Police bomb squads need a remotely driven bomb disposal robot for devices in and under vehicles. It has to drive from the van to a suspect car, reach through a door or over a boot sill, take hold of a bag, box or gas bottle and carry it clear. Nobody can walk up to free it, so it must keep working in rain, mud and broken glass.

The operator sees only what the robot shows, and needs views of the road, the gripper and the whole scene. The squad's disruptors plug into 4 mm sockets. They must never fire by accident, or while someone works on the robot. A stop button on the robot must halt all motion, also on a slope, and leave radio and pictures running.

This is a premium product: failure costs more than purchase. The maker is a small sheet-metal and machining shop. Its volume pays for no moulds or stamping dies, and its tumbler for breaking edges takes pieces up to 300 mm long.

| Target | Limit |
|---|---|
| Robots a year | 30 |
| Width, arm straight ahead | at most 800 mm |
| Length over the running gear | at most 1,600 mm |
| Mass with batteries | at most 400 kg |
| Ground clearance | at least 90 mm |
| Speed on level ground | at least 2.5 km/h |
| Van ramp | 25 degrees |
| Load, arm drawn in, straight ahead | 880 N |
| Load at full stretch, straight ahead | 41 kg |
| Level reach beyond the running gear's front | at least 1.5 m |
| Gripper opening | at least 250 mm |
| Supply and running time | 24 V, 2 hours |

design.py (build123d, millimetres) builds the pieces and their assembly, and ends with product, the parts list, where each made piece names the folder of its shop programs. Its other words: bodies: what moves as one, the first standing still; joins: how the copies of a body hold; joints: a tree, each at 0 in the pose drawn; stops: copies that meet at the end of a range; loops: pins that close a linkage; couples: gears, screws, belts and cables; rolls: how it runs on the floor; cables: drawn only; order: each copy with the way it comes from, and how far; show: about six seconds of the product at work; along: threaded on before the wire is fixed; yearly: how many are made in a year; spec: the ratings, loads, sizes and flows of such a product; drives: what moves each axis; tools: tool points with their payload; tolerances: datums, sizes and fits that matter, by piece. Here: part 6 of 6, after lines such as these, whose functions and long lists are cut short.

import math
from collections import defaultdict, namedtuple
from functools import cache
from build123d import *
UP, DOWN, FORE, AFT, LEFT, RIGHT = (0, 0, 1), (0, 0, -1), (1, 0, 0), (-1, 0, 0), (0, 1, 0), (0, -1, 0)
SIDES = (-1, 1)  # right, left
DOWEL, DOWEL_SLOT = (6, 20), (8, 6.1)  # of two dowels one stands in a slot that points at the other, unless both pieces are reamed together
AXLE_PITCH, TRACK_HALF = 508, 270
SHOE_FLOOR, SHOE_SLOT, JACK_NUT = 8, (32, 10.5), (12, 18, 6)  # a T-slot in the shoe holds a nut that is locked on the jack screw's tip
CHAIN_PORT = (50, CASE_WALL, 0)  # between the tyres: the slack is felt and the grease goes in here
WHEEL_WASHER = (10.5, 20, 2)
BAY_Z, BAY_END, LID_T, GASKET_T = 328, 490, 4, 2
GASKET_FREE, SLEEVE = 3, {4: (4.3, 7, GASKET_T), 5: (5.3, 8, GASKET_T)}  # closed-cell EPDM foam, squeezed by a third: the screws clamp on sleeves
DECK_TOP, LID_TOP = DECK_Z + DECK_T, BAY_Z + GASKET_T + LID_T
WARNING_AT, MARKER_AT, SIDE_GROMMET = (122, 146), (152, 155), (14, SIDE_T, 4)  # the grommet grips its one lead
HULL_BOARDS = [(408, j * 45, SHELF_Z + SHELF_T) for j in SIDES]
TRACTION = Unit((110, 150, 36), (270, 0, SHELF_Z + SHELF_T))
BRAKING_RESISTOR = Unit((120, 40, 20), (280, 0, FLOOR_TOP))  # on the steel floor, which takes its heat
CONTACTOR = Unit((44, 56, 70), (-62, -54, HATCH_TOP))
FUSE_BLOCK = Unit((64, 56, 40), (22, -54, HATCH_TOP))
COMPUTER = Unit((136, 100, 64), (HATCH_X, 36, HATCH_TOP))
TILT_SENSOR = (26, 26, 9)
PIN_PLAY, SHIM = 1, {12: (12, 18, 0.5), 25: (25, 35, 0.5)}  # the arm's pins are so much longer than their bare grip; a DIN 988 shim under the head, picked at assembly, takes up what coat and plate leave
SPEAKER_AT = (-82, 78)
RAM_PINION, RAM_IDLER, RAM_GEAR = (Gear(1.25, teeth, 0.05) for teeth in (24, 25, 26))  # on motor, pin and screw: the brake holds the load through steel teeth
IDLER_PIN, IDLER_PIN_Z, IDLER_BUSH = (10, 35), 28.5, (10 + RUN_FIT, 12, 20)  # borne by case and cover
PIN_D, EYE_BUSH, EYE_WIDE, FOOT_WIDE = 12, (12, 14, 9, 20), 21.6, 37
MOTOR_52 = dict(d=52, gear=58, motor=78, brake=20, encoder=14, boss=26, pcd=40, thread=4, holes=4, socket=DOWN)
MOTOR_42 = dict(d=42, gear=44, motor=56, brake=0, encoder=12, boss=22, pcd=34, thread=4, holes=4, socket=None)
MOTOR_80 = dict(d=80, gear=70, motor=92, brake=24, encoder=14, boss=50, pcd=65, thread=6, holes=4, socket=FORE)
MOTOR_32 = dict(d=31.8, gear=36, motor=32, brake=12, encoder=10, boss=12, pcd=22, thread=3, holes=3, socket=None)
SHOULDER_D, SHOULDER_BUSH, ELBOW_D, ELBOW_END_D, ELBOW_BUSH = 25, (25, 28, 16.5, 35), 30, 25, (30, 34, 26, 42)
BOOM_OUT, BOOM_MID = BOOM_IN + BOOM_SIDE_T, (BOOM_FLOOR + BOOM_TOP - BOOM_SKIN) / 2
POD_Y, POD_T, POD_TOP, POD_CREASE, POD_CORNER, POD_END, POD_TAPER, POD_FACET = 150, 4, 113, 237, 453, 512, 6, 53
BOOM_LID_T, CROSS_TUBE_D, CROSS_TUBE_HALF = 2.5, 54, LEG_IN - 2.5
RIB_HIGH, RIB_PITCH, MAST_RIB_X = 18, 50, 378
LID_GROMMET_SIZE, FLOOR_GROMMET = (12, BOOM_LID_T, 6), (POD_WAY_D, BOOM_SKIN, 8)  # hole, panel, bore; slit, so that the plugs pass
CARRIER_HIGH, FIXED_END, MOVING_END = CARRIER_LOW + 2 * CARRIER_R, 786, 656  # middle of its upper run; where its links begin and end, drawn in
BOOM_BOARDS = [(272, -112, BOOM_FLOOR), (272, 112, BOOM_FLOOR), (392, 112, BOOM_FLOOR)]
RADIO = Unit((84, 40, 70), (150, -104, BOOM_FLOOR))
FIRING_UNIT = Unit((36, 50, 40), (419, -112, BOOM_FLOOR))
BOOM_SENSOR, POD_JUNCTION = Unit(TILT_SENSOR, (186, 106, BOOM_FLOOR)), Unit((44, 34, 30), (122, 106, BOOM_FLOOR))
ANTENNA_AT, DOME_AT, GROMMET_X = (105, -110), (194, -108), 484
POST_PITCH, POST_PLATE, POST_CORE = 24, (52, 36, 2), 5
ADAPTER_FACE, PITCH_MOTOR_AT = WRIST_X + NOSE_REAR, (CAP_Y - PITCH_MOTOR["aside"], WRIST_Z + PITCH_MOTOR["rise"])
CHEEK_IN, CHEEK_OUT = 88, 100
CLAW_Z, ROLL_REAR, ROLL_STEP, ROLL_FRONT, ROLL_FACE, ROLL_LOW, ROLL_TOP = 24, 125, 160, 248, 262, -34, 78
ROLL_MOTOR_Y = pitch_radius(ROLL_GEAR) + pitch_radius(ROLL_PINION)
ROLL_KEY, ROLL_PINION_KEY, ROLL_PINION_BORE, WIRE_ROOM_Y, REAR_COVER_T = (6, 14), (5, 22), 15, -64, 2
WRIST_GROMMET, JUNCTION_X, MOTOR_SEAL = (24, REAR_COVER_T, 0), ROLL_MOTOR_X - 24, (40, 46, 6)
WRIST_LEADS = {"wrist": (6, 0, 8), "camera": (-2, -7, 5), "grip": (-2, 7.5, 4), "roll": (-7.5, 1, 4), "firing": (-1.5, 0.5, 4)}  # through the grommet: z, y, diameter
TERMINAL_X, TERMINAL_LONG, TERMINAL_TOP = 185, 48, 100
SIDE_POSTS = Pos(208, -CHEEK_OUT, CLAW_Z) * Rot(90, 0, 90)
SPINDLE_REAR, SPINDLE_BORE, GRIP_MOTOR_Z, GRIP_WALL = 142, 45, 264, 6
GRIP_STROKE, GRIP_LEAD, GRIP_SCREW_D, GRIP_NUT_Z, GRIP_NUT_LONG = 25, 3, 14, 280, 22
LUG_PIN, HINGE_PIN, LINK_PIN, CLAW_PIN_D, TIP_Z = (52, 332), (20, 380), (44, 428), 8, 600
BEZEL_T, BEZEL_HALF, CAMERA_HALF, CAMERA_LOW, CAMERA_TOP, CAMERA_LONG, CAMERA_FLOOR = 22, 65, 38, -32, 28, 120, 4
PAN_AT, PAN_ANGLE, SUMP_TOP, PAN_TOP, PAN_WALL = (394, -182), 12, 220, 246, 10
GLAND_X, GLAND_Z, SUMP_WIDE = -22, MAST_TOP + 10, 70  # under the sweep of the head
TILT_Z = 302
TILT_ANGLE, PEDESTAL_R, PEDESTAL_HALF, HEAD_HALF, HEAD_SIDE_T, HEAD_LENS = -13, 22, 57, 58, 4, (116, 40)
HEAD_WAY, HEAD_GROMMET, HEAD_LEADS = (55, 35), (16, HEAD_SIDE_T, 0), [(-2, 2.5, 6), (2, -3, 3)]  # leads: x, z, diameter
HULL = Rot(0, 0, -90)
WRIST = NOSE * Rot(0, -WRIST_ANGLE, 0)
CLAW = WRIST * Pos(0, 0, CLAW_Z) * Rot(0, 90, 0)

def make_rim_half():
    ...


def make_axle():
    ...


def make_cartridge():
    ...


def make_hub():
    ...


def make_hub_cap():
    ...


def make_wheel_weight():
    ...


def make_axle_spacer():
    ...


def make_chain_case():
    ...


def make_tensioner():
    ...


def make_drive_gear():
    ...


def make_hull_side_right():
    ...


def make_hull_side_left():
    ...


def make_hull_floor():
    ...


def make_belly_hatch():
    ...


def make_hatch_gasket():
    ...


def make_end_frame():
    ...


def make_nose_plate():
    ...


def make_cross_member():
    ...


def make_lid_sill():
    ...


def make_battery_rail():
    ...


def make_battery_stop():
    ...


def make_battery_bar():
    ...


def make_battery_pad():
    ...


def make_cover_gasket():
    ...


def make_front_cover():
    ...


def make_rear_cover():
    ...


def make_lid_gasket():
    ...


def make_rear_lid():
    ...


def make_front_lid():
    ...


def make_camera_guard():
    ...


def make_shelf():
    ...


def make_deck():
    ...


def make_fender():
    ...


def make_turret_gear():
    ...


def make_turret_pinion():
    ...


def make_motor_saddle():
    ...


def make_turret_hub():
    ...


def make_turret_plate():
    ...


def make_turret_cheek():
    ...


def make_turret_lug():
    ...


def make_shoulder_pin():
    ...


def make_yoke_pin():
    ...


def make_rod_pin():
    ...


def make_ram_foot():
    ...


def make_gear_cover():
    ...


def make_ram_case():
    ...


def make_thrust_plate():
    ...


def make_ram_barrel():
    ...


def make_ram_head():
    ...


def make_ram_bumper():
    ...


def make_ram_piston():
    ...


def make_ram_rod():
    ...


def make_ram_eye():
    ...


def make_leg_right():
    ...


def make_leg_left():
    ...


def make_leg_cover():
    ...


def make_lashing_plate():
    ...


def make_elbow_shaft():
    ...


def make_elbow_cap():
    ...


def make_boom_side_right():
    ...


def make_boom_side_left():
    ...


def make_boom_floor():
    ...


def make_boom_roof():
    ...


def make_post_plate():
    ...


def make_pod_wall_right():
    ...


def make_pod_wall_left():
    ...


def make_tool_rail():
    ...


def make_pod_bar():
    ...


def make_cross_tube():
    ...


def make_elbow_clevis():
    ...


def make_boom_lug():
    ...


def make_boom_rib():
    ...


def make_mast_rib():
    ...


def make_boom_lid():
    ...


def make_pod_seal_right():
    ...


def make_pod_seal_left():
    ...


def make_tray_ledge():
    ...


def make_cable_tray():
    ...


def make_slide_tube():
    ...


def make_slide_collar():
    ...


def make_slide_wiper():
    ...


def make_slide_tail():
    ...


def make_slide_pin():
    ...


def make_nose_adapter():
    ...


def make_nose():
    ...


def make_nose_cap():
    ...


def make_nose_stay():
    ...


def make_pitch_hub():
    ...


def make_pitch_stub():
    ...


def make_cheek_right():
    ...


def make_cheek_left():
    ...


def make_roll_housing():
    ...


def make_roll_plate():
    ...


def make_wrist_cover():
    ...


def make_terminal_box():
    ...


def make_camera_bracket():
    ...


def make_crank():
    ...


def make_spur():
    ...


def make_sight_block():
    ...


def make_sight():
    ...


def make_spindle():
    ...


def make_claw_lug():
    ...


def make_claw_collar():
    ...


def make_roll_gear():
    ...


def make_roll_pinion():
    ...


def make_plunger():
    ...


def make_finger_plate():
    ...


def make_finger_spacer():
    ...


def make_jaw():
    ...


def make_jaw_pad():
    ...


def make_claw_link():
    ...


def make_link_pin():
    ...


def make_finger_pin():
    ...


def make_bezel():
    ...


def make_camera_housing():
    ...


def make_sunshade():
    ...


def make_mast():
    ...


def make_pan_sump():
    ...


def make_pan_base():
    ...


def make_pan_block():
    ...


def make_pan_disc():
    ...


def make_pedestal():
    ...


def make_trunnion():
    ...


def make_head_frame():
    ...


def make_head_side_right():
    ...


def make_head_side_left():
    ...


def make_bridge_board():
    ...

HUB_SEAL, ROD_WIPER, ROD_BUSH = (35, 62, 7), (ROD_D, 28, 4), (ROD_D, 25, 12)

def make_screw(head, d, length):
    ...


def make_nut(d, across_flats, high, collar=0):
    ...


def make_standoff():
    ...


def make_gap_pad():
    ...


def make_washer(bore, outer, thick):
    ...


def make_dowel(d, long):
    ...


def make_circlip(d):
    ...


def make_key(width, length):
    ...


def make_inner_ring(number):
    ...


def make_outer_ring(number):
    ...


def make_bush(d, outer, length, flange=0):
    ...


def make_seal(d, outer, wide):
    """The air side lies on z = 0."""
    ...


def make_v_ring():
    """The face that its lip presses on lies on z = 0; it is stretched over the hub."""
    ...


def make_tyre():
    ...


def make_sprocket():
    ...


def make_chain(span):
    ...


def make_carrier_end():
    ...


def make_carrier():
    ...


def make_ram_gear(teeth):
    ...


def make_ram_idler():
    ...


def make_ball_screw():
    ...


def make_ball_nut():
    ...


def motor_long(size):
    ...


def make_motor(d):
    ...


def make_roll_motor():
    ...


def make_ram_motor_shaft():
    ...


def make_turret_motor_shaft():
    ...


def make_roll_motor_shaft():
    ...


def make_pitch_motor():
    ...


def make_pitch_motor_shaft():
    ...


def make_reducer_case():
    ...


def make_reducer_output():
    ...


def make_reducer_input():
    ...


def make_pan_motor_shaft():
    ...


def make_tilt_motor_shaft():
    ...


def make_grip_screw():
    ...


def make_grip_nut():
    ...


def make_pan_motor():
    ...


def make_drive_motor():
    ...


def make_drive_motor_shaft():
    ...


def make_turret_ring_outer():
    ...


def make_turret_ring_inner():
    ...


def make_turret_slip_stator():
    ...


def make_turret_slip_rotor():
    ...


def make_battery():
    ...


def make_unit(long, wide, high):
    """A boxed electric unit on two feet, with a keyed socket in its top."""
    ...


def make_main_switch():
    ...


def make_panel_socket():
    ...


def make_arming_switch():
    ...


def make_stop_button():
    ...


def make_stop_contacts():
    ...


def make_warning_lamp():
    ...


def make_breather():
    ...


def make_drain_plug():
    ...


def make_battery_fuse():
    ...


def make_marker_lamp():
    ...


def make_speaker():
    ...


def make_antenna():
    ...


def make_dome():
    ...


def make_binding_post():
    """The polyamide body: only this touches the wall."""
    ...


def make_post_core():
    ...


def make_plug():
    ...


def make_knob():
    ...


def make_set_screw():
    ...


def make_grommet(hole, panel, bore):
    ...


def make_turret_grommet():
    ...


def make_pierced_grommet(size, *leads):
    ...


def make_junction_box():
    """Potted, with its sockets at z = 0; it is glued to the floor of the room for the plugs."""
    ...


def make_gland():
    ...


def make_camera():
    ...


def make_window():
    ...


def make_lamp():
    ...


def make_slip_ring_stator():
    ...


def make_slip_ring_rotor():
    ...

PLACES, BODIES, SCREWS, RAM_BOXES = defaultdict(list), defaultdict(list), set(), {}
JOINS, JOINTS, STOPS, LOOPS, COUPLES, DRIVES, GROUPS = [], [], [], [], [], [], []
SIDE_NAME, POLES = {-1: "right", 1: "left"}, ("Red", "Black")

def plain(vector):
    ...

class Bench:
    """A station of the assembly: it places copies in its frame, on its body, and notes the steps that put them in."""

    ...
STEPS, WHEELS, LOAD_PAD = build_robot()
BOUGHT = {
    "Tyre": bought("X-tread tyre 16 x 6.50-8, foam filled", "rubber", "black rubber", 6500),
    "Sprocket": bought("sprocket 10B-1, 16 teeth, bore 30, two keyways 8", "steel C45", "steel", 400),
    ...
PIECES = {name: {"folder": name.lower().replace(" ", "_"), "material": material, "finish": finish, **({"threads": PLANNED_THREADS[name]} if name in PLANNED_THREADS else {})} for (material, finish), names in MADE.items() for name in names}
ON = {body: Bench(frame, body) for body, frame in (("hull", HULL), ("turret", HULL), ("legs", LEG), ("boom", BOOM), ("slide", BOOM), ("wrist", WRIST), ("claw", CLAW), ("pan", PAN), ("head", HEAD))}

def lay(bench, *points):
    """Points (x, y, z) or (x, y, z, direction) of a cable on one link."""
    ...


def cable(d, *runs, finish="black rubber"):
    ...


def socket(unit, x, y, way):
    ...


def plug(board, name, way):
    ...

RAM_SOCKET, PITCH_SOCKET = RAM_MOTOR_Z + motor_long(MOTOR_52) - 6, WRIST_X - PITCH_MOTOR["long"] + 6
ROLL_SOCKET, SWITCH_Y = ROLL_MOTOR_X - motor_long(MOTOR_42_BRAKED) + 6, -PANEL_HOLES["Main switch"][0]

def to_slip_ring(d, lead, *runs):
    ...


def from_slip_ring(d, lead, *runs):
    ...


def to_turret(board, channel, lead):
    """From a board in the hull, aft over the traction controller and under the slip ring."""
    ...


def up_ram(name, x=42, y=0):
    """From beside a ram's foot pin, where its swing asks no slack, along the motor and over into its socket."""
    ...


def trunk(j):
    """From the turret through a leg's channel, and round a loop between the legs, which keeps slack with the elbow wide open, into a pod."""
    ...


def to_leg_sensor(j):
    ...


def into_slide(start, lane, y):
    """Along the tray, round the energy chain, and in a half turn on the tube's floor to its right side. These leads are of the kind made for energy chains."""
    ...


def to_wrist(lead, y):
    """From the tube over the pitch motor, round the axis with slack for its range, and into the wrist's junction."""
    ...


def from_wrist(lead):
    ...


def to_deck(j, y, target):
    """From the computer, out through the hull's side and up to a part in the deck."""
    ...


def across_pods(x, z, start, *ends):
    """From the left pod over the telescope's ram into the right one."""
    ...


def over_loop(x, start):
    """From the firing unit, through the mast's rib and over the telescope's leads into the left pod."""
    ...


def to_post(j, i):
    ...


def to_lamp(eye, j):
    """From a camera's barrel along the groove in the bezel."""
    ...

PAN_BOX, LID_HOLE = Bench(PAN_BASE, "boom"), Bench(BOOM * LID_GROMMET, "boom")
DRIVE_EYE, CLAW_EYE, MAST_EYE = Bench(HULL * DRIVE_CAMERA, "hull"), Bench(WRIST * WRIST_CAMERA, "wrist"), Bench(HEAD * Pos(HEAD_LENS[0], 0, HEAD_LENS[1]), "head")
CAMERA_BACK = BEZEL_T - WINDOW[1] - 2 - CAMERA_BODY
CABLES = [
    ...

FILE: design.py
    cable(4, to_deck(-1, 20, (MARKER_AT[0], -MARKER_AT[1], DECK_TOP - 18))),
    cable(5, lay("hull", socket(COMPUTER, 20, 0, UP), (90, 54, 306, FORE), (150, 42, 305), (198, 8, 304, FORE), (222, 0, BAY_Z, UP), (222, 0, LID_TOP + 24, UP), (243, 0, LID_TOP + 42, FORE)),
          lay(DRIVE_EYE, (-CAMERA_LONG - 24, 0, 0, FORE), (CAMERA_BACK, 0, 0, FORE))),
    *[cable(1.5, to_lamp(eye, j)) for eye in (DRIVE_EYE, CLAW_EYE, MAST_EYE) for j in SIDES],
    to_turret(HULL_BOARDS[1], 2, "elbow"),
    from_slip_ring(7, "elbow", lay("turret", (46, -26, 478), (104, -44, 486)), up_ram("elbow", 0, 42)),
    *[to_turret(HULL_BOARDS[0], channel, SIDE_NAME[j]) for channel, j in enumerate(SIDES, 1)],
    *[from_slip_ring(7, SIDE_NAME[j], lay("turret", (44, j * 46, 478), (112, j * 68, 488)), up_ram(SIDE_NAME[j])) for j in SIDES],
    to_slip_ring(4, "speaker", lay("hull", socket(COMPUTER, -10, 0, UP))),
    from_slip_ring(4, "speaker", lay("turret", (-24, 34, 484), (SPEAKER_AT[0] + 22, SPEAKER_AT[1] - 21, 488, (-1, 1, 0)))),
    to_slip_ring(8, "power", lay("hull", socket(FUSE_BLOCK, 0, -11, UP))),
    from_slip_ring(8, "power", trunk(-1), lay("boom", (125, -104, 72, FORE), (195, -108, 66), plug(BOOM_BOARDS[0], "in", DOWN))),
    to_slip_ring(8, "signal", lay("hull", socket(COMPUTER, 0, -20, UP))),
    from_slip_ring(8, "signal", trunk(1), lay("boom", (92, 104, 46, FORE), socket(POD_JUNCTION, -9, 0, DOWN))),
    *[to_slip_ring(4, f"{SIDE_NAME[j]} sensor", lay("hull", socket(COMPUTER, -20, j * 10, UP))) for j in SIDES],
    *[from_slip_ring(4, f"{SIDE_NAME[j]} sensor", to_leg_sensor(j)) for j in SIDES],
    cable(5, across_pods(196, 74, socket(POD_JUNCTION, -2, -4, UP), (240, -110, 54, FORE), (MAST_RIB_X, -122, 52, FORE), socket(FIRING_UNIT, 0, -12, DOWN))),
    cable(5, across_pods(166, 72, socket(POD_JUNCTION, 10, -6, UP), socket(RADIO, 20, 6, DOWN))),
    cable(4, lay("boom", socket(RADIO, -24, -8, UP), (*ANTENNA_AT, POD_TOP + BOOM_LID_T - 16, UP))),
    cable(4, lay("boom", socket(RADIO, 10, -8, UP), (*DOME_AT, POD_TOP + BOOM_LID_T - 16, UP))),
    cable(7, across_pods(236, 70, plug(BOOM_BOARDS[1], "in", UP), plug(BOOM_BOARDS[0], "out", DOWN))),
    cable(7, lay("boom", plug(BOOM_BOARDS[1], "out", UP), (380, 105, 18, FORE), plug(BOOM_BOARDS[2], "out", DOWN))),
    cable(4, lay("boom", socket(POD_JUNCTION, 12, 6, UP), (190, 116, 30, FORE), plug(BOOM_BOARDS[1], "in", DOWN))),
    cable(3, lay("boom", socket(POD_JUNCTION, 12, 0, UP), (162, 106, 18, FORE), socket(BOOM_SENSOR, 0, 0, DOWN))),
    # The cores of grip and claw camera join the wrist's cable at its plug; those of pan motor and mast camera join the mast's
    cable(4, lay("boom", plug(BOOM_BOARDS[1], 1, UP), (332, 134, 40, FORE), plug(BOOM_BOARDS[2], 2, DOWN))),
    cable(4, lay("boom", socket(POD_JUNCTION, 8, 7, UP), (220, 126, 62, FORE), (370, 130, 54), plug(BOOM_BOARDS[2], 2, DOWN))),
    cable(4, lay("boom", plug(BOOM_BOARDS[0], 1, UP), (272, -95, 8, FORE), plug(BOOM_BOARDS[0], 2, DOWN))),
    cable(4, across_pods(214, 68, socket(POD_JUNCTION, 8, -7, UP), (262, -98, 48), plug(BOOM_BOARDS[0], 2, DOWN))),

    cable(7, lay("boom", plug(BOOM_BOARDS[1], 2, UP), (330, BOOM_OUT, 22, (0.3, -1, 0))), up_ram("telescope")[-2:]),
    *[cable(3, to_post(j, i)) for j in SIDES for i in SIDES],
    cable(7, into_slide([plug(BOOM_BOARDS[2], 1, UP), (362, 112, 44), (356, BOOM_OUT - 6, CARRIER_HIGH, RIGHT)], -2.5, PITCH_MOTOR_AT[0]), lay("slide", (PITCH_SOCKET - 30, *PITCH_MOTOR_AT, FORE), (PITCH_SOCKET, *PITCH_MOTOR_AT, FORE))),
    cable(8, into_slide([plug(BOOM_BOARDS[2], 2, UP), (394, 116, 46), (366, BOOM_OUT - 6, CARRIER_HIGH, RIGHT)], 6, -40), to_wrist("wrist", 2)),
    cable(4, into_slide(over_loop(356, socket(FIRING_UNIT, 0, 12, UP))[:3] + [(356, -20, 66, LEFT)], -8.5, -18), to_wrist("firing", -4.5)),
    cable(5, from_wrist("camera"), lay("wrist", (60, -76, 72), (-6, -66, 110), (-48, -30, 140)), lay(CLAW_EYE, (-CAMERA_LONG - 24, 0, 0, FORE), (CAMERA_BACK, 0, 0, FORE))),
    cable(4, from_wrist("grip"), lay("wrist", (110, -44, CLAW_Z - 1, LEFT), (111, -14, CLAW_Z, LEFT), (ROLL_REAR, 0, CLAW_Z, FORE))),
    cable(4, from_wrist("roll"), lay("wrist", (104, -48, -8), (104, 0, -16, LEFT), (96, 62, -16), (ROLL_SOCKET - 22, ROLL_MOTOR_Y + 4, 8, UP), (ROLL_SOCKET - 10, ROLL_MOTOR_Y, CLAW_Z, FORE), (ROLL_SOCKET, ROLL_MOTOR_Y, CLAW_Z, FORE))),
    cable(4, lay("claw", (0, 0, SPINDLE_REAR + 2, UP), (0, 0, GRIP_MOTOR_Z - motor_long(MOTOR_42), UP))),
    cable(4, lay("wrist", (JUNCTION_X, WIRE_ROOM_Y + 10, CLAW_Z + 12, AFT), (TERMINAL_X - 6, WIRE_ROOM_Y + 10, ROLL_TOP - 24, UP), (TERMINAL_X - 6, WIRE_ROOM_Y + 10, ROLL_TOP - 6, UP), (TERMINAL_X - 4, -36, ROLL_TOP + 6, LEFT), (TERMINAL_X + 4, 38, ROLL_TOP + 7, LEFT))),
    *[cable(3, lay(Bench(WRIST * SIDE_POSTS, "wrist"), (i * POST_PITCH / 2, 0, -CHEEK_OUT - WIRE_ROOM_Y + 8, UP), (i * POST_PITCH / 2, 0, -11, UP))) for i in SIDES],
    cable(6, lay("boom", plug(BOOM_BOARDS[0], 2, UP), (MAST_RIB_X, -104, 26, FORE), (430, -98, 32)), lay(LID_HOLE, (0, 0, -8, UP), (0, 0, 2, UP)), lay("boom", (466, -120, 118), (400, -232, 150), (368, -264, 180)),
          lay(PAN_BOX, (GLAND_X, -60, GLAND_Z, LEFT), (GLAND_X, -20, GLAND_Z, LEFT))),
    # A coiled cord that stretches to 400 as the head pans; drawn plain
    cable(6, lay(PAN_BOX, (GLAND_X, 20, GLAND_Z, LEFT), (GLAND_X, 60, GLAND_Z, LEFT), (-8, 108, 256)), lay("head", (36, 104, 24), (53, HEAD_HALF + 8, 37.5, RIGHT), (53, 22, 38, RIGHT), (HEAD_LENS[0] + CAMERA_BACK, 0, HEAD_LENS[1], FORE))),
    cable(3, lay("pan", (6, -43, TILT_Z, FORE), (PEDESTAL_R + 2, -43, TILT_Z, FORE)), lay("head", (40, -20, 0), (46, 50, 0), (50, HEAD_HALF + 16, 16), (57, HEAD_HALF + 8, 32, RIGHT), (57, 22, 32, RIGHT), (HEAD_LENS[0] + CAMERA_BACK, 0, HEAD_LENS[1] - 7, FORE))),
]

if __name__ == "__main__":
    assembly = Compound(children=[
        *[place * make_hull_floor() for place in PLACES["Hull floor"]],  # Hull floor
        *[place * make_hull_side_right() for place in PLACES["Hull side right"]],  # Hull side right
        *[place * make_hull_side_left() for place in PLACES["Hull side left"]],  # Hull side left
        *[place * make_grommet(*SIDE_GROMMET) for place in PLACES["Side grommet"]],  # Side grommet
        *[place * make_end_frame() for place in PLACES["End frame"]],  # End frame
        *[place * make_nose_plate() for place in PLACES["Nose plate"]],  # Nose plate
        *[place * make_battery_rail() for place in PLACES["Battery rail"]],  # Battery rail
        *[place * make_battery_stop() for place in PLACES["Battery stop"]],  # Battery stop
        *[place * make_drive_motor() for place in PLACES["Drive motor"]],  # Drive motor
        *[place * make_drive_motor_shaft() for place in PLACES["Drive motor shaft"]],  # Drive motor shaft
        *[place * make_chain_case() for place in PLACES["Chain case"]],  # Chain case
        *[place * make_cartridge() for place in PLACES["Cartridge"]],  # Cartridge
        *[place * make_axle() for place in PLACES["Axle"]],  # Axle
        *[place * make_seal(*HUB_SEAL) for place in PLACES["Hub seal"]],  # Hub seal
        *[place * make_sprocket() for place in PLACES["Sprocket"]],  # Sprocket
        *[place * make_drive_gear() for place in PLACES["Drive gear"]],  # Drive gear
        *[place * make_axle_spacer() for place in PLACES["Axle spacer"]],  # Axle spacer
        *[place * make_tensioner() for place in PLACES["Tensioner"]],  # Tensioner
        *[place * make_nut(*JACK_NUT) for place in PLACES["Nut M12"]],  # Nut M12
        *[place * make_chain(AXLE_PITCH) for place in PLACES["Axle chain"]],  # Axle chain
        *[place * make_grommet(*CHAIN_PORT) for place in PLACES["Chain grommet"]],  # Chain grommet
        *[place * make_battery() for place in PLACES["Battery"]],  # Battery
        *[place * make_battery_fuse() for place in PLACES["Battery fuse"]],  # Battery fuse
        *[place * make_battery_bar() for place in PLACES["Battery bar"]],  # Battery bar
        *[place * make_battery_pad() for place in PLACES["Battery pad"]],  # Battery pad
        *[place * make_belly_hatch() for place in PLACES["Belly hatch"]],  # Belly hatch
        *[place * make_drain_plug() for place in PLACES["Drain plug"]],  # Drain plug
        *[place * make_hatch_gasket() for place in PLACES["Hatch gasket"]],  # Hatch gasket
        *[place * make_unit(*CONTACTOR.size) for place in PLACES["Contactor"]],  # Contactor
        *[place * make_unit(*FUSE_BLOCK.size) for place in PLACES["Fuse block"]],  # Fuse block
        *[place * make_unit(*COMPUTER.size) for place in PLACES["Computer"]],  # Computer
        *[place * make_shelf() for place in PLACES["Shelf"]],  # Shelf
        *[place * make_unit(*TRACTION.size) for place in PLACES["Traction controller"]],  # Traction controller
        *[place * make_unit(*BRAKING_RESISTOR.size) for place in PLACES["Braking resistor"]],  # Braking resistor
        *[place * make_standoff() for place in PLACES["Standoff"]],  # Standoff
        *[place * make_gap_pad() for place in PLACES["Thermal pad"]],  # Thermal pad
        *[place * make_bridge_board() for place in PLACES["Bridge board"]],  # Bridge board
        *[place * make_cross_member() for place in PLACES["Cross member"]],  # Cross member
        *[place * make_lid_sill() for place in PLACES["Lid sill"]],  # Lid sill
        *[place * make_cover_gasket() for place in PLACES["Cover gasket"]],  # Cover gasket
        *[place * make_washer(*SLEEVE[4]) for place in PLACES["Sleeve M4"]],  # Sleeve M4
        *[place * make_lid_gasket() for place in PLACES["Lid gasket"]],  # Lid gasket
        *[place * make_washer(*SLEEVE[5]) for place in PLACES["Sleeve M5"]],  # Sleeve M5
        *[place * make_rear_cover() for place in PLACES["Rear cover"]],  # Rear cover
        *[place * make_main_switch() for place in PLACES["Main switch"]],  # Main switch
        *[place * make_nut(22, 27, 4) for place in PLACES["Panel nut"]],  # Panel nut
        *[place * make_panel_socket() for place in PLACES["Charge socket"]],  # Charge socket
        *[place * make_panel_socket() for place in PLACES["Tether socket"]],  # Tether socket
        *[place * make_stop_button() for place in PLACES["Stop button"]],  # Stop button
        *[place * make_stop_contacts() for place in PLACES["Stop contacts"]],  # Stop contacts
        *[place * make_front_cover() for place in PLACES["Front cover"]],  # Front cover
        *[place * make_rear_lid() for place in PLACES["Rear lid"]],  # Rear lid
        *[place * make_breather() for place in PLACES["Breather"]],  # Breather
        *[place * make_arming_switch() for place in PLACES["Arming switch"]],  # Arming switch
        *[place * make_front_lid() for place in PLACES["Front lid"]],  # Front lid
        *[place * make_camera_guard() for place in PLACES["Camera guard"]],  # Camera guard
        *[place * make_camera_housing() for place in PLACES["Camera housing"]],  # Camera housing
        *[place * make_gland() for place in PLACES["Gland"]],  # Gland
        *[place * make_bezel() for place in PLACES["Bezel"]],  # Bezel
        *[place * make_camera() for place in PLACES["Camera"]],  # Camera
        *[place * make_window() for place in PLACES["Camera window"]],  # Camera window
        *[place * make_lamp() for place in PLACES["Lamp"]],  # Lamp
        *[place * make_sunshade() for place in PLACES["Sunshade"]],  # Sunshade
        *[place * make_deck() for place in PLACES["Deck"]],  # Deck
        *[place * make_turret_ring_outer() for place in PLACES["Turret ring outer"]],  # Turret ring outer
        *[place * make_turret_ring_inner() for place in PLACES["Turret ring inner"]],  # Turret ring inner
        *[place * make_turret_gear() for place in PLACES["Turret gear"]],  # Turret gear
        *[place * make_motor_saddle() for place in PLACES["Motor saddle"]],  # Motor saddle
        *[place * make_motor(MOTOR_80["d"]) for place in PLACES["Turret motor"]],  # Turret motor
        *[place * make_turret_motor_shaft() for place in PLACES["Turret motor shaft"]],  # Turret motor shaft
        *[place * make_turret_pinion() for place in PLACES["Turret pinion"]],  # Turret pinion
        *[place * make_turret_slip_stator() for place in PLACES["Turret slip stator"]],  # Turret slip stator
        *[place * make_turret_slip_rotor() for place in PLACES["Turret slip rotor"]],  # Turret slip rotor
        *[place * make_warning_lamp() for place in PLACES["Warning lamp"]],  # Warning lamp
        *[place * make_marker_lamp() for place in PLACES["Marker lamp"]],  # Marker lamp
        *[place * make_turret_hub() for place in PLACES["Turret hub"]],  # Turret hub
        *[place * make_v_ring() for place in PLACES["V-ring"]],  # V-ring
        *[place * make_turret_plate() for place in PLACES["Turret plate"]],  # Turret plate
        *[place * make_turret_cheek() for place in PLACES["Turret cheek"]],  # Turret cheek
        *[place * make_turret_lug() for place in PLACES["Turret lug"]],  # Turret lug
        *[place * make_turret_grommet() for place in PLACES["Turret grommet"]],  # Turret grommet
        *[place * make_speaker() for place in PLACES["Speaker"]],  # Speaker
        *[place * make_hub() for place in PLACES["Hub"]],  # Hub
        *[place * make_hub_cap() for place in PLACES["Hub cap"]],  # Hub cap
        *[place * make_tyre() for place in PLACES["Tyre"]],  # Tyre
        *[place * make_rim_half() for place in PLACES["Rim half"]],  # Rim half
        *[place * make_washer(*WHEEL_WASHER) for place in PLACES["Washer M10"]],  # Washer M10
        *[place * make_wheel_weight() for place in PLACES["Wheel weight"]],  # Wheel weight
        *[place * make_washer(*SHIM[12]) for place in PLACES["Shim 12"]],  # Shim 12
        *[place * make_washer(*SHIM[25]) for place in PLACES["Shim 25"]],  # Shim 25
        *[place * make_fender() for place in PLACES["Fender"]],  # Fender
        *[place * make_ram_case() for place in PLACES["Ram case"]],  # Ram case
        *[place * make_motor(MOTOR_52["d"]) for place in PLACES["Ram motor"]],  # Ram motor
        *[place * make_ram_motor_shaft() for place in PLACES["Ram motor shaft"]],  # Ram motor shaft
        *[place * make_thrust_plate() for place in PLACES["Thrust plate"]],  # Thrust plate
        *[place * make_ball_screw() for place in PLACES["Ball screw"]],  # Ball screw
        *[place * make_ball_nut() for place in PLACES["Ball nut"]],  # Ball nut
        *[place * make_ram_gear(RAM_GEAR) for place in PLACES["Ram gear"]],  # Ram gear
        *[place * make_ram_gear(RAM_PINION) for place in PLACES["Ram pinion"]],  # Ram pinion
        *[place * make_ram_idler() for place in PLACES["Ram idler"]],  # Ram idler
        *[place * make_bush(*IDLER_BUSH) for place in PLACES["Idler bush"]],  # Idler bush
        *[place * make_dowel(*IDLER_PIN) for place in PLACES["Idler pin"]],  # Idler pin
        *[place * make_ram_piston() for place in PLACES["Ram piston"]],  # Ram piston
        *[place * make_ram_rod() for place in PLACES["Ram rod"]],  # Ram rod
        *[place * make_ram_barrel() for place in PLACES["Ram barrel"]],  # Ram barrel
        *[place * make_gear_cover() for place in PLACES["Gear cover"]],  # Gear cover
        *[place * make_ram_foot() for place in PLACES["Ram foot"]],  # Ram foot
        *[place * make_ram_head() for place in PLACES["Ram head"]],  # Ram head
        *[place * make_ram_bumper() for place in PLACES["Ram bumper"]],  # Ram bumper
        *[place * make_bush(*ROD_BUSH) for place in PLACES["Rod bush"]],  # Rod bush
        *[place * make_seal(*ROD_WIPER) for place in PLACES["Rod wiper"]],  # Rod wiper
        *[place * make_ram_eye() for place in PLACES["Ram eye"]],  # Ram eye
        *[place * make_bush(*EYE_BUSH) for place in PLACES["Eye bush"]],  # Eye bush
        *[place * make_yoke_pin() for place in PLACES["Yoke pin"]],  # Yoke pin
        *[place * make_boom_floor() for place in PLACES["Boom floor"]],  # Boom floor
        *[place * make_boom_side_right() for place in PLACES["Boom side right"]],  # Boom side right
        *[place * make_boom_side_left() for place in PLACES["Boom side left"]],  # Boom side left
        *[place * make_boom_roof() for place in PLACES["Boom roof"]],  # Boom roof
        *[place * make_pod_wall_right() for place in PLACES["Pod wall right"]],  # Pod wall right
        *[place * make_pod_wall_left() for place in PLACES["Pod wall left"]],  # Pod wall left
        *[place * make_boom_lug() for place in PLACES["Boom lug"]],  # Boom lug
        *[place * make_cross_tube() for place in PLACES["Cross tube"]],  # Cross tube
        *[place * make_boom_rib() for place in PLACES["Boom rib"]],  # Boom rib
        *[place * make_mast_rib() for place in PLACES["Mast rib"]],  # Mast rib
        *[place * make_tray_ledge() for place in PLACES["Tray ledge"]],  # Tray ledge
        *[place * make_pod_bar() for place in PLACES["Pod bar"]],  # Pod bar
        *[place * make_tool_rail() for place in PLACES["Tool rail"]],  # Tool rail
        *[place * make_elbow_clevis() for place in PLACES["Elbow clevis"]],  # Elbow clevis
        *[place * make_cable_tray() for place in PLACES["Cable tray"]],  # Cable tray
        *[place * make_carrier() for place in PLACES["Energy chain"]],  # Energy chain
        *[place * make_carrier_end() for place in PLACES["Energy chain end"]],  # Energy chain end
        *[place * make_bush(*ELBOW_BUSH) for place in PLACES["Elbow bush"]],  # Elbow bush
        *[place * make_grommet(*FLOOR_GROMMET) for place in PLACES["Floor grommet"]],  # Floor grommet
        *[place * make_elbow_shaft() for place in PLACES["Elbow shaft"]],  # Elbow shaft
        *[place * make_leg_right() for place in PLACES["Leg right"]],  # Leg right
        *[place * make_unit(*TILT_SENSOR) for place in PLACES["Inclinometer"]],  # Inclinometer
        *[place * make_leg_cover() for place in PLACES["Leg cover"]],  # Leg cover
        *[place * make_lashing_plate() for place in PLACES["Lashing plate"]],  # Lashing plate
        *[place * make_bush(*SHOULDER_BUSH) for place in PLACES["Shoulder bush"]],  # Shoulder bush
        *[place * make_elbow_cap() for place in PLACES["Elbow cap"]],  # Elbow cap
        *[place * make_leg_left() for place in PLACES["Leg left"]],  # Leg left
        *[place * make_shoulder_pin() for place in PLACES["Shoulder pin"]],  # Shoulder pin
        *[place * make_rod_pin() for place in PLACES["Rod pin"]],  # Rod pin
        *[place * make_slide_tube() for place in PLACES["Slide tube"]],  # Slide tube
        *[place * make_slide_collar() for place in PLACES["Slide collar"]],  # Slide collar
        *[place * make_slide_wiper() for place in PLACES["Slide wiper"]],  # Slide wiper
        *[place * make_slide_tail() for place in PLACES["Slide tail"]],  # Slide tail
        *[place * make_slide_pin() for place in PLACES["Slide pin"]],  # Slide pin
        *[place * make_set_screw() for place in PLACES["Set screw"]],  # Set screw
        *[place * make_nose() for place in PLACES["Nose"]],  # Nose
        *[place * make_reducer_case() for place in PLACES["Reducer case"]],  # Reducer case
        *[place * make_reducer_output() for place in PLACES["Reducer output"]],  # Reducer output
        *[place * make_reducer_input() for place in PLACES["Reducer input"]],  # Reducer input
        *[place * make_nose_stay() for place in PLACES["Nose stay"]],  # Nose stay
        *[place * make_pitch_hub() for place in PLACES["Pitch hub"]],  # Pitch hub
        *[place * make_pitch_stub() for place in PLACES["Pitch stub"]],  # Pitch stub
        *[place * make_nose_cap() for place in PLACES["Nose cap"]],  # Nose cap
        *[place * make_nose_adapter() for place in PLACES["Nose adapter"]],  # Nose adapter
        *[place * make_pitch_motor() for place in PLACES["Pitch motor"]],  # Pitch motor
        *[place * make_pitch_motor_shaft() for place in PLACES["Pitch motor shaft"]],  # Pitch motor shaft
        *[place * make_unit(*RADIO.size) for place in PLACES["Radio"]],  # Radio
        *[place * make_unit(*FIRING_UNIT.size) for place in PLACES["Firing unit"]],  # Firing unit
        *[place * make_unit(*POD_JUNCTION.size) for place in PLACES["Pod junction"]],  # Pod junction
        *[place * make_plug() for place in PLACES["Plug"]],  # Plug
        *[place * make_post_plate() for place in PLACES["Post plate"]],  # Post plate
        *[place * make_binding_post() for place in PLACES["Red post"]],  # Red post
        *[place * make_binding_post() for place in PLACES["Black post"]],  # Black post
        *[place * make_post_core() for place in PLACES["Red post core"]],  # Red post core
        *[place * make_post_core() for place in PLACES["Black post core"]],  # Black post core
        *[place * make_mast() for place in PLACES["Mast"]],  # Mast
        *[place * make_pan_sump() for place in PLACES["Pan sump"]],  # Pan sump
        *[place * make_pan_base() for place in PLACES["Pan base"]],  # Pan base
        *[place * make_pan_block() for place in PLACES["Pan block"]],  # Pan block
        *[place * make_pan_motor() for place in PLACES["Pan motor"]],  # Pan motor
        *[place * make_pan_motor_shaft() for place in PLACES["Pan motor shaft"]],  # Pan motor shaft
        *[place * make_pedestal() for place in PLACES["Pedestal"]],  # Pedestal
        *[place * make_pan_disc() for place in PLACES["Pan disc"]],  # Pan disc
        *[place * make_motor(MOTOR_32["d"]) for place in PLACES["Tilt motor"]],  # Tilt motor
        *[place * make_tilt_motor_shaft() for place in PLACES["Tilt motor shaft"]],  # Tilt motor shaft
        *[place * make_trunnion() for place in PLACES["Trunnion"]],  # Trunnion
        *[place * make_head_side_right() for place in PLACES["Head side right"]],  # Head side right
        *[place * make_head_frame() for place in PLACES["Head frame"]],  # Head frame
        *[place * make_head_side_left() for place in PLACES["Head side left"]],  # Head side left
        *[place * make_pierced_grommet(HEAD_GROMMET, *[(x, -z, d) for x, z, d in HEAD_LEADS]) for place in PLACES["Head grommet"]],  # Head grommet
        *[place * make_boom_lid() for place in PLACES["Boom lid"]],  # Boom lid
        *[place * make_pod_seal_right() for place in PLACES["Pod seal right"]],  # Pod seal right
        *[place * make_pod_seal_left() for place in PLACES["Pod seal left"]],  # Pod seal left
        *[place * make_grommet(*LID_GROMMET_SIZE) for place in PLACES["Lid grommet"]],  # Lid grommet
        *[place * make_antenna() for place in PLACES["Antenna"]],  # Antenna
        *[place * make_dome() for place in PLACES["Dome"]],  # Dome
        *[place * make_spindle() for place in PLACES["Spindle"]],  # Spindle
        *[place * make_claw_lug() for place in PLACES["Claw lug"]],  # Claw lug
        *[place * make_claw_collar() for place in PLACES["Claw collar"]],  # Claw collar
        *[place * make_roll_plate() for place in PLACES["Roll plate"]],  # Roll plate
        *[place * make_roll_gear() for place in PLACES["Roll gear"]],  # Roll gear
        *[place * make_motor(MOTOR_42["d"]) for place in PLACES["Grip motor"]],  # Grip motor
        *[place * make_grip_screw() for place in PLACES["Grip screw"]],  # Grip screw
        *[place * make_grip_nut() for place in PLACES["Grip nut"]],  # Grip nut
        *[place * make_plunger() for place in PLACES["Plunger"]],  # Plunger
        *[place * make_finger_plate() for place in PLACES["Finger plate"]],  # Finger plate
        *[place * make_finger_spacer() for place in PLACES["Finger spacer"]],  # Finger spacer
        *[place * make_jaw() for place in PLACES["Jaw"]],  # Jaw
        *[place * make_jaw_pad() for place in PLACES["Jaw pad"]],  # Jaw pad
        *[place * make_finger_pin() for place in PLACES["Finger pin"]],  # Finger pin
        *[place * make_claw_link() for place in PLACES["Claw link"]],  # Claw link
        *[place * make_link_pin() for place in PLACES["Link pin"]],  # Link pin
        *[place * make_roll_housing() for place in PLACES["Roll housing"]],  # Roll housing
        *[place * make_roll_motor() for place in PLACES["Roll motor"]],  # Roll motor
        *[place * make_roll_motor_shaft() for place in PLACES["Roll motor shaft"]],  # Roll motor shaft
        *[place * make_washer(*MOTOR_SEAL) for place in PLACES["Motor seal"]],  # Motor seal
        *[place * make_roll_pinion() for place in PLACES["Roll pinion"]],  # Roll pinion
        *[place * make_dowel(*DOWEL) for place in PLACES["Dowel"]],  # Dowel
        *[place * make_slip_ring_rotor() for place in PLACES["Slip ring rotor"]],  # Slip ring rotor
        *[place * make_slip_ring_stator() for place in PLACES["Slip ring stator"]],  # Slip ring stator
        *[place * make_junction_box() for place in PLACES["Junction box"]],  # Junction box
        *[place * make_wrist_cover() for place in PLACES["Wrist cover"]],  # Wrist cover
        *[place * make_pierced_grommet(WRIST_GROMMET, *WRIST_LEADS.values()) for place in PLACES["Wrist grommet"]],  # Wrist grommet
        *[place * make_terminal_box() for place in PLACES["Terminal box"]],  # Terminal box
        *[place * make_camera_bracket() for place in PLACES["Camera bracket"]],  # Camera bracket
        *[place * make_crank() for place in PLACES["Crank"]],  # Crank
        *[place * make_spur() for place in PLACES["Spur"]],  # Spur
        *[place * make_sight_block() for place in PLACES["Sight block"]],  # Sight block
        *[place * make_sight() for place in PLACES["Sight"]],  # Sight
        *[place * make_cheek_right() for place in PLACES["Cheek right"]],  # Cheek right
        *[place * make_cheek_left() for place in PLACES["Cheek left"]],  # Cheek left
        *[place * make_knob() for place in PLACES["Knob"]],  # Knob
        *[place * make_inner_ring("6811") for place in PLACES["Bearing 6811 inner ring"]],  # Bearing 6811 inner ring
        *[place * make_outer_ring("6811") for place in PLACES["Bearing 6811 outer ring"]],  # Bearing 6811 outer ring
        *[place * make_inner_ring("6812") for place in PLACES["Bearing 6812 inner ring"]],  # Bearing 6812 inner ring
        *[place * make_outer_ring("6812") for place in PLACES["Bearing 6812 outer ring"]],  # Bearing 6812 outer ring
        *[place * make_inner_ring("6902") for place in PLACES["Bearing 6902 inner ring"]],  # Bearing 6902 inner ring
        *[place * make_outer_ring("6902") for place in PLACES["Bearing 6902 outer ring"]],  # Bearing 6902 outer ring
        *[place * make_inner_ring("BSA201") for place in PLACES["Bearing BSA201 inner ring"]],  # Bearing BSA201 inner ring
        *[place * make_outer_ring("BSA201") for place in PLACES["Bearing BSA201 outer ring"]],  # Bearing BSA201 outer ring
        *[place * make_inner_ring("NJ206") for place in PLACES["Bearing NJ206 inner ring"]],  # Bearing NJ206 inner ring
        *[place * make_outer_ring("NJ206") for place in PLACES["Bearing NJ206 outer ring"]],  # Bearing NJ206 outer ring
        *[place * make_circlip(12) for place in PLACES["Circlip 12"]],  # Circlip 12
        *[place * make_circlip(15) for place in PLACES["Circlip 15"]],  # Circlip 15
        *[place * make_circlip(20) for place in PLACES["Circlip 20"]],  # Circlip 20
        *[place * make_circlip(25) for place in PLACES["Circlip 25"]],  # Circlip 25
        *[place * make_circlip(30) for place in PLACES["Circlip 30"]],  # Circlip 30
        *[place * make_circlip(55) for place in PLACES["Circlip 55"]],  # Circlip 55
        *[place * make_circlip(58) for place in PLACES["Circlip 58"]],  # Circlip 58
        *[place * make_circlip(8) for place in PLACES["Circlip 8"]],  # Circlip 8
        *[place * make_nut(12, 18, 6) for place in PLACES["Gland nut M12x1.5"]],  # Gland nut M12x1.5
        *[place * make_key(4, 12) for place in PLACES["Key 4x12"]],  # Key 4x12
        *[place * make_key(5, 22) for place in PLACES["Key 5x22"]],  # Key 5x22
        *[place * make_key(6, 14) for place in PLACES["Key 6x14"]],  # Key 6x14
        *[place * make_key(6, 28) for place in PLACES["Key 6x28"]],  # Key 6x28
        *[place * make_key(8, 25) for place in PLACES["Key 8x25"]],  # Key 8x25
        *[place * make_key(8, 32) for place in PLACES["Key 8x32"]],  # Key 8x32
        *[place * make_key(8, 40) for place in PLACES["Key 8x40"]],  # Key 8x40
        *[place * make_nut(8, 13, 6.8, 2.4) for place in PLACES["Lock nut M8"]],  # Lock nut M8
        *[place * make_nut(8, 13, 4) for place in PLACES["Thin nut M8x1"]],  # Thin nut M8x1
        *[place * make_screw("Button", 3, 6) for place in PLACES["Button screw M3x6"]],  # Button screw M3x6
        *[place * make_screw("Button", 3, 8) for place in PLACES["Button screw M3x8"]],  # Button screw M3x8
        *[place * make_screw("Button", 3, 12) for place in PLACES["Button screw M3x12"]],  # Button screw M3x12
        *[place * make_screw("Button", 4, 8) for place in PLACES["Button screw M4x8"]],  # Button screw M4x8
        *[place * make_screw("Button", 4, 12) for place in PLACES["Button screw M4x12"]],  # Button screw M4x12
        *[place * make_screw("Button", 4, 16) for place in PLACES["Button screw M4x16"]],  # Button screw M4x16
        *[place * make_screw("Button", 5, 8) for place in PLACES["Button screw M5x8"]],  # Button screw M5x8
        *[place * make_screw("Button", 5, 12) for place in PLACES["Button screw M5x12"]],  # Button screw M5x12
        *[place * make_screw("Button", 5, 16) for place in PLACES["Button screw M5x16"]],  # Button screw M5x16
        *[place * make_screw("Button", 5, 20) for place in PLACES["Button screw M5x20"]],  # Button screw M5x20
        *[place * make_screw("Button", 6, 16) for place in PLACES["Button screw M6x16"]],  # Button screw M6x16
        *[place * make_screw("Button", 8, 16) for place in PLACES["Button screw M8x16"]],  # Button screw M8x16
        *[place * make_screw("Cap", 3, 25) for place in PLACES["Cap screw M3x25"]],  # Cap screw M3x25
        *[place * make_screw("Cap", 4, 8) for place in PLACES["Cap screw M4x8"]],  # Cap screw M4x8
        *[place * make_screw("Cap", 4, 12) for place in PLACES["Cap screw M4x12"]],  # Cap screw M4x12
        *[place * make_screw("Cap", 4, 20) for place in PLACES["Cap screw M4x20"]],  # Cap screw M4x20
        *[place * make_screw("Cap", 4, 25) for place in PLACES["Cap screw M4x25"]],  # Cap screw M4x25
        *[place * make_screw("Cap", 5, 35) for place in PLACES["Cap screw M5x35"]],  # Cap screw M5x35
        *[place * make_screw("Cap", 6, 25) for place in PLACES["Cap screw M6x25"]],  # Cap screw M6x25
        *[place * make_screw("Cap", 6, 30) for place in PLACES["Cap screw M6x30"]],  # Cap screw M6x30
        *[place * make_screw("Cap", 6, 45) for place in PLACES["Cap screw M6x45"]],  # Cap screw M6x45
        *[place * make_screw("Cap", 6, 60) for place in PLACES["Cap screw M6x60"]],  # Cap screw M6x60
        *[place * make_screw("Cap", 8, 20) for place in PLACES["Cap screw M8x20"]],  # Cap screw M8x20
        *[place * make_screw("Cap", 8, 25) for place in PLACES["Cap screw M8x25"]],  # Cap screw M8x25
        *[place * make_screw("Cap", 8, 30) for place in PLACES["Cap screw M8x30"]],  # Cap screw M8x30
        *[place * make_screw("Cap", 8, 35) for place in PLACES["Cap screw M8x35"]],  # Cap screw M8x35
        *[place * make_screw("Cap", 8, 50) for place in PLACES["Cap screw M8x50"]],  # Cap screw M8x50
        *[place * make_screw("Cap", 12, 30) for place in PLACES["Cap screw M12x30"]],  # Cap screw M12x30
        *[place * make_screw("Hex", 10, 20) for place in PLACES["Hex screw M10x20"]],  # Hex screw M10x20
        *[place * make_screw("Hex", 10, 40) for place in PLACES["Hex screw M10x40"]],  # Hex screw M10x40
        *[place * make_screw("Hex", 12, 100) for place in PLACES["Hex screw M12x100"]],  # Hex screw M12x100
        *[place * make_screw("Sunk", 3, 10) for place in PLACES["Sunk screw M3x10"]],  # Sunk screw M3x10
        *[place * make_screw("Sunk", 3, 16) for place in PLACES["Sunk screw M3x16"]],  # Sunk screw M3x16
        *[place * make_screw("Sunk", 4, 12) for place in PLACES["Sunk screw M4x12"]],  # Sunk screw M4x12
        *[place * make_screw("Sunk", 4, 16) for place in PLACES["Sunk screw M4x16"]],  # Sunk screw M4x16
        *[place * make_screw("Sunk", 5, 16) for place in PLACES["Sunk screw M5x16"]],  # Sunk screw M5x16
        *[place * make_screw("Sunk", 5, 25) for place in PLACES["Sunk screw M5x25"]],  # Sunk screw M5x25
        *[place * make_screw("Sunk", 6, 25) for place in PLACES["Sunk screw M6x25"]],  # Sunk screw M6x25
        *[place * make_screw("Sunk", 6, 80) for place in PLACES["Sunk screw M6x80"]],  # Sunk screw M6x80
        *[place * make_screw("Sunk", 8, 25) for place in PLACES["Sunk screw M8x25"]],  # Sunk screw M8x25
        *[place * make_screw("Sunk", 8, 30) for place in PLACES["Sunk screw M8x30"]],  # Sunk screw M8x30
        *[place * make_screw("Sunk", 8, 45) for place in PLACES["Sunk screw M8x45"]],  # Sunk screw M8x45
        *[place * make_screw("Sunk", 10, 25) for place in PLACES["Sunk screw M10x25"]],  # Sunk screw M10x25
        *[place * make_screw("Sunk", 10, 55) for place in PLACES["Sunk screw M10x55"]],  # Sunk screw M10x55
    ])

product = {
    "name": "Six-wheeled bomb disposal robot",
    "yearly": 30,
    "pieces": {**PIECES, **BOUGHT},
    "bodies": dict(BODIES),
    "joins": JOINS,
    "joints": JOINTS,
    "stops": STOPS,
    "loops": LOOPS,
    "couples": COUPLES,
    "rolls": {"along": plain((HULL * Pos(*FORE)).position), "wheels": WHEELS},
    "drives": DRIVES,
    # The computer weighs the load by the rams' currents and reads the hull's lean. From all joint values it works out the centre of mass, with the load at the claw's tip, and each ram's force.
    # It stops turret, shoulder, elbow, telescope and wrist pitch alike before the centre of mass comes within 40 of the wheels, or a ram's force, moving or braked, passes its rating.
    # On level ground that leaves, from the turret's axis: over the front 41 kg in every working pose, to the full 2.37 m (it tips at 55 to 62); over the side 41 kg to 1.5 m and the empty claw to 2.1 m at least.
    # 90 kg go to 1.7 m over the front while the elbow's ram has 190 of lever or more, which is all but the last 14 degrees of the boom's way down with the legs back;
    # there the load allowed falls with the lever, to 43 kg
    "tools": [{"on": LOAD_PAD, "at": plain((CLAW * Pos(0, 0, TIP_Z - 15)).position), "payload_kg": 41}],
    # These are screwed together, their pin holes are drilled and reamed through both, and they stay a pair
    "tolerances": {"together": [["Leg right", "Leg cover"], ["Leg left", "Leg cover"], ["Roll housing", "Cheek left"], ["Roll housing", "Roll plate"]]},
    "cables": CABLES,
    "order": GROUPS + STEPS,
    "show": [
        {"move": {"roll": 400, "pan": -40, "grip": GRIP_STROKE}, "seconds": 1.2},
        {"move": {"shoulder": 56, "elbow": -36, "telescope": 200, "pitch": -18, "pan": -PAN_ANGLE, "tilt": -15}, "seconds": 1.8},
        {"move": {"grip": 5}, "seconds": 0.6},
        {"move": {"shoulder": 15, "elbow": -24, "telescope": 40, "pitch": -30, "twist": 90, "tilt": 5}, "seconds": 1.4},
        {"move": {"turret": 60, "roll": 100, "pan": 20}, "seconds": 1.2},
    ],
    "spec": {"grams": 355000, "volts": 24, "run_hours": 2, "loads": [{"on": LOAD_PAD, "newtons": 880}]},
}
